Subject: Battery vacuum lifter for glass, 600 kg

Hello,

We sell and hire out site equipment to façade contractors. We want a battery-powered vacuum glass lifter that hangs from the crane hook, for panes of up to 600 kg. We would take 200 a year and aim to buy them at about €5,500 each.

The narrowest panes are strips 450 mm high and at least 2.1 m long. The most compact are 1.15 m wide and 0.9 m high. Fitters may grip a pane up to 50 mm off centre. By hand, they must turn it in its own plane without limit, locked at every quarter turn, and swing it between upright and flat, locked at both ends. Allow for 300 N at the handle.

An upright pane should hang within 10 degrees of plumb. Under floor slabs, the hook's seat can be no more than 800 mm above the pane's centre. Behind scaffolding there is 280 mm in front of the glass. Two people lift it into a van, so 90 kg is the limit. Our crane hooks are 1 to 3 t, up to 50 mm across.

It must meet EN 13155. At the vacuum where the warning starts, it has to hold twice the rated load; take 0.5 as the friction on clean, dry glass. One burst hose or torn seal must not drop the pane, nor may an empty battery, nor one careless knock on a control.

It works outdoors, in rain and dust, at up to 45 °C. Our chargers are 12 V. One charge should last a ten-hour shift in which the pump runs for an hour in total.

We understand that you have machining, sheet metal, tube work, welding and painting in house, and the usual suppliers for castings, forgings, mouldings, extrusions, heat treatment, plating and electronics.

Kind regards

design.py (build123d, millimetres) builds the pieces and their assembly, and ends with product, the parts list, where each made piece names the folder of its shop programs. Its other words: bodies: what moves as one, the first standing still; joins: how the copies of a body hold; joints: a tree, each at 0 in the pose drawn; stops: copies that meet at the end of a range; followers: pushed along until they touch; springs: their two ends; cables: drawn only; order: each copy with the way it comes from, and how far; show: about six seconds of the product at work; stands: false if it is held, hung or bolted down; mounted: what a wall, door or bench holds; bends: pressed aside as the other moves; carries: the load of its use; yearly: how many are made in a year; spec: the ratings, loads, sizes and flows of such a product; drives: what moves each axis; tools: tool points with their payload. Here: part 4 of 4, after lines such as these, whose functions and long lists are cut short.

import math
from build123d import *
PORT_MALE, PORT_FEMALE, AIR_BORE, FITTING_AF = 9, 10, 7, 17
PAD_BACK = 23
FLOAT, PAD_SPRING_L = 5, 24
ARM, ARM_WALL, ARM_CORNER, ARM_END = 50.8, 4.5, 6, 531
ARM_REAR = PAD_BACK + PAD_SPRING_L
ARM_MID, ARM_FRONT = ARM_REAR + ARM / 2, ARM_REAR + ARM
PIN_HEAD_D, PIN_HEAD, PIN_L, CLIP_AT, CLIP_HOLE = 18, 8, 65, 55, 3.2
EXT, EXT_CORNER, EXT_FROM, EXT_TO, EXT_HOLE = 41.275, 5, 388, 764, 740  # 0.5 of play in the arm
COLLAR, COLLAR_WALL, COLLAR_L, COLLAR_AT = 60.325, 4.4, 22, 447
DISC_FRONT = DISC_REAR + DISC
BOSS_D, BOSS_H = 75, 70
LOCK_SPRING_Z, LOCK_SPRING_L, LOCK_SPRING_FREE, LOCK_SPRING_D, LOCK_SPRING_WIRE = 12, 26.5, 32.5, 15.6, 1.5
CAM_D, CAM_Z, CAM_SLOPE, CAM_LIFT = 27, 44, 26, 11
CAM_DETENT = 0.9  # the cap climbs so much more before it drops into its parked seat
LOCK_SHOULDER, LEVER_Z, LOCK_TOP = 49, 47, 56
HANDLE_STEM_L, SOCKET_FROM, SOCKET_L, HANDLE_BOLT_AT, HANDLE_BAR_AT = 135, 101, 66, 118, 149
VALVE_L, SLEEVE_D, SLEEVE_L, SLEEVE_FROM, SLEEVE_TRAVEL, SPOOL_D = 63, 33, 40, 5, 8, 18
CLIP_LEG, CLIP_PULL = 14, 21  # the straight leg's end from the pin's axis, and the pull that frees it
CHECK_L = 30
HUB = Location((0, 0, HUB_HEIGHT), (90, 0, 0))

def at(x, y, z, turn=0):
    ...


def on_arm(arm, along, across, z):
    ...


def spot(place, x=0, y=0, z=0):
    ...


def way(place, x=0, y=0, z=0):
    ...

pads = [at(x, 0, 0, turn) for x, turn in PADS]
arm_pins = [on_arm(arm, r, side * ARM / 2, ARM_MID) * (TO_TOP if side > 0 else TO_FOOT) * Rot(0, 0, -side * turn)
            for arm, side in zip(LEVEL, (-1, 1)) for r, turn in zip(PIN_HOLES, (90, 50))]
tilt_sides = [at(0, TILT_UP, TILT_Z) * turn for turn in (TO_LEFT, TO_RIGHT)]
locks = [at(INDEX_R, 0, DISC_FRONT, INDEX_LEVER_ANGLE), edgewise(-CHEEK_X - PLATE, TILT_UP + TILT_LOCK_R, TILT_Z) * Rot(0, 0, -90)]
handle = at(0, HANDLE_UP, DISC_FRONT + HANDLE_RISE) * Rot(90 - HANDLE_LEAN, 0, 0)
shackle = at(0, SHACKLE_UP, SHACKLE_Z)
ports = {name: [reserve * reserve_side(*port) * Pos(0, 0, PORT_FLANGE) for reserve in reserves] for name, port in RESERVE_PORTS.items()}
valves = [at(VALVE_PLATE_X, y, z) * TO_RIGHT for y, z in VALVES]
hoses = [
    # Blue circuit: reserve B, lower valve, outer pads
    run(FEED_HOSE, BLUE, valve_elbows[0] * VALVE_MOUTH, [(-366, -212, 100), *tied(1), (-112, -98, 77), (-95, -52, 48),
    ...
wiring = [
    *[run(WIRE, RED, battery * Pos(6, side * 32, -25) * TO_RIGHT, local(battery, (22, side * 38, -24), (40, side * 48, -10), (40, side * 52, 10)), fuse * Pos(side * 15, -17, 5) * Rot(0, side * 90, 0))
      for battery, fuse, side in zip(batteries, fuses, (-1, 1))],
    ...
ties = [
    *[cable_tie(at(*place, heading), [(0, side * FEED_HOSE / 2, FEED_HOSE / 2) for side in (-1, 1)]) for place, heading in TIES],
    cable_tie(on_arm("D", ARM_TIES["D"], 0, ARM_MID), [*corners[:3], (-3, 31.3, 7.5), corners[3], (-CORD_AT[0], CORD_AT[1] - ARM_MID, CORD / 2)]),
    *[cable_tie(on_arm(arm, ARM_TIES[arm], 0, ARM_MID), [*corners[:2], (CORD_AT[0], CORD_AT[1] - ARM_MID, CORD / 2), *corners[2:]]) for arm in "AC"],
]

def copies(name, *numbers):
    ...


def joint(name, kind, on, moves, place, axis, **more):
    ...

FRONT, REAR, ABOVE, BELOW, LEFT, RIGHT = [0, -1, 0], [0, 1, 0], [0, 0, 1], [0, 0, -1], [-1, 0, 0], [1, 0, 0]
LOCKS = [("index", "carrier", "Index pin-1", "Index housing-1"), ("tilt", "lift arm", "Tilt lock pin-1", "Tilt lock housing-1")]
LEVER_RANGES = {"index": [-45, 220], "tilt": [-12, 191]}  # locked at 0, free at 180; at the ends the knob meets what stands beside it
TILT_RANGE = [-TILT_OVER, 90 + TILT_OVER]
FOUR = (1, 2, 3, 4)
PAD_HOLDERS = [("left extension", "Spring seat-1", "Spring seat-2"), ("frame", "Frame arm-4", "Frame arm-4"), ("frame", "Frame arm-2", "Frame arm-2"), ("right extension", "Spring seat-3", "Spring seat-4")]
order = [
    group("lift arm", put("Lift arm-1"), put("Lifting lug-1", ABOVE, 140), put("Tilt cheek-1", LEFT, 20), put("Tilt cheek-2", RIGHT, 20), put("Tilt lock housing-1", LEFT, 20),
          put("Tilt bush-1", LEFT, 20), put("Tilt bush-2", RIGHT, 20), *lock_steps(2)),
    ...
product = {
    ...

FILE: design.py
    "joints": [
        joint("swing", "hinge", "shackle", "lift arm", shackle, RIGHT, slack=True),
        # The tilt has no damper. The handle steers the empty lifter and light panes; a heavy one stands on its lower edge, which unloads the lock, and is laid down or raised with the crane
        joint("tilt", "hinge", "lift arm", "carrier", tilt_sides[0], LEFT, range=TILT_RANGE, after={"tilt lever": 180}, holds_by=["Tilt lock pin-1", "Tilt sector-1"]),
        joint("rotation", "hinge", "carrier", "frame", at(0, 0, DISC_FRONT + BOSS_H / 2), FRONT, after={"index lever": 180}, holds_by=["Index pin-1", "Index disc-1"]),
        *[j for k, ((name, on, _, housing), lock) in enumerate(zip(LOCKS, locks), 1) for j in (
            joint(f"{name} plunger", "slide", on, f"{name} plunger", lock, way(lock, z=1), range=[0, CAM_LIFT + CAM_DETENT]),
            joint(f"{name} lever", "hinge", f"{name} plunger", f"{name} lever", lock * Pos(0, 0, LEVER_Z), way(lock, z=1), range=LEVER_RANGES[name], holds_by=[f"Cam cap-{k}", housing]))],
        *[joint(f"arm pin {k}", "slide", "frame", f"arm pin {k}", pin, ABOVE, range=[0, PIN_L + 3], comes_out=True, after={f"clip {k}": CLIP_PULL}, holds_by="hand") for k, pin in enumerate(arm_pins, 1)],
        *[joint(f"clip {k}", "slide", f"arm pin {k}", f"clip {k}", pin * Pos(0, 0, -CLIP_AT), way(pin, x=1), range=[0, CLIP_PULL], comes_out=True, holds_by=[f"R-clip-{k}", f"Arm pin-{k}"])
          for k, pin in enumerate(arm_pins, 1)],
        *[joint(f"{side} extension", "slide", "frame", f"{side} extension", on_arm(arm, COLLAR_AT, 0, ARM_MID), axis, range=[0, ARM_END - EXT_FROM + 2], comes_out=True,
                after={f"{part} {k}": travel for k in pair for part, travel in (("clip", CLIP_PULL), ("arm pin", PIN_L + 3))})
          for side, arm, axis, pair in (("left", "D", LEFT, (1, 2)), ("right", "B", RIGHT, (3, 4)))],
        # A pad can also turn on its round stem, as far as its hose lets it
        *[joint(f"float {k}", "slide", holder[0], f"pad {k}", pad * Pos(0, 0, ARM_MID), FRONT, range=[-FLOAT, FLOAT]) for k, (pad, holder) in enumerate(zip(pads, PAD_HOLDERS), 1)],
        *[joint(f"{name} valve", "slide", "frame", f"{name} sleeve", valve * Pos(0, 0, VALVE_L / 2), RIGHT, range=[0, SLEEVE_TRAVEL], holds_by=[f"Valve sleeve-{k}", f"Valve body-{k}"])
          for k, (name, valve) in enumerate(zip(("grey", "blue"), valves), 1)],
    ],
    "stops": [
        *[{"joint": "tilt", "at": angle, "between": ["Tilt cheek-2", "Hub disc-1"]} for angle in TILT_RANGE],
        *[stop for k, (_, rear, front) in enumerate(PAD_HOLDERS, 1) for stop in (
            {"joint": f"float {k}", "at": FLOAT, "between": [f"Pad stem-{k}", rear]}, {"joint": f"float {k}", "at": -FLOAT, "between": [f"Spring cap-{k}", front]})],
    ],
    "followers": [{"joint": f"{name} plunger", "between": [f"Cam cap-{k}", housing], "toward": -1} for k, (name, _, _, housing) in enumerate(LOCKS, 1)],
    "bends": [[f"R-clip-{k}", f"Arm pin-{k}"] for k in FOUR],

    "springs": [
        *[{"copy": f"Lock spring-{k}", "from": [f"{name} plunger", spot(lock, z=LOCK_SPRING_Z)], "to": [on, spot(lock, z=LOCK_SPRING_Z + LOCK_SPRING_L)]}
          for k, ((name, on, *_), lock) in enumerate(zip(LOCKS, locks), 1)],
        *[spring for k, (pad, (holder, *_)) in enumerate(zip(pads, PAD_HOLDERS), 1) for spring in (
            {"copy": f"Pad spring-{k}", "from": [f"pad {k}", spot(pad, z=PAD_BACK)], "to": [holder, spot(pad, z=ARM_REAR)]},
            {"copy": f"Pad spring-{k + 4}", "from": [holder, spot(pad, z=ARM_FRONT)], "to": [f"pad {k}", spot(pad, z=ARM_FRONT + PAD_SPRING_L)]})],
    ],
    "cables": [*hoses, *wiring, *ties],
    "order": order,
    "show": [
        {"move": {"grey valve": SLEEVE_TRAVEL, "blue valve": SLEEVE_TRAVEL, **{f"float {k}": FLOAT for k in FOUR}}, "seconds": 0.5},
        {"move": {"index lever": 180, **{f"float {k}": 0 for k in FOUR}}, "seconds": 0.5},
        {"move": {"rotation": 180}, "seconds": 2.2},
        {"move": {"index lever": 0, "tilt lever": 180}, "seconds": 0.6},
        {"move": {"tilt": 90}, "seconds": 1.8},
        {"move": {"tilt lever": 0}, "seconds": 0.5},
    ],
    "drives": [],  # the operator turns and tilts the pane; no axis has a motor
    "tools": [{"on": "Pad plate-2", "at": spot(HUB), "payload_kg": 600}],  # all four pads share the pane, whose middle lies on the hub's axis
    "carries": [{"on": copies("Pad plate", *FOUR), "newtons": 5890}],
    "stands": False,
    "mounted": ["Crane hook-1"],
    "spec": {
        "size": [1870, 250, None], "grams": 81000, "volts": 12, "watts": 50,
        "loads": [  # a stuck lock forced by hand, and the operator's pull on the handle; the pane's own weight is under "carries"
            *[{"joint": f"{name} lever", "newtons": 200} for name, *_ in LOCKS], {"on": "Handle bar-1", "newtons": 300, "way": FRONT, "at": spot(handle, z=HANDLE_BAR_AT)}],
        # The pressure is 0.75 bar below the atmosphere's, not above it
        "flows": [{"of": "air", "bar": 0.75, "in": spot(feed, z=5), "out": spot(check, z=CHECK_L / 2), "bore": AIR_BORE} for feed, check in zip(ports["feed"], ports["pump"])],
    },
}
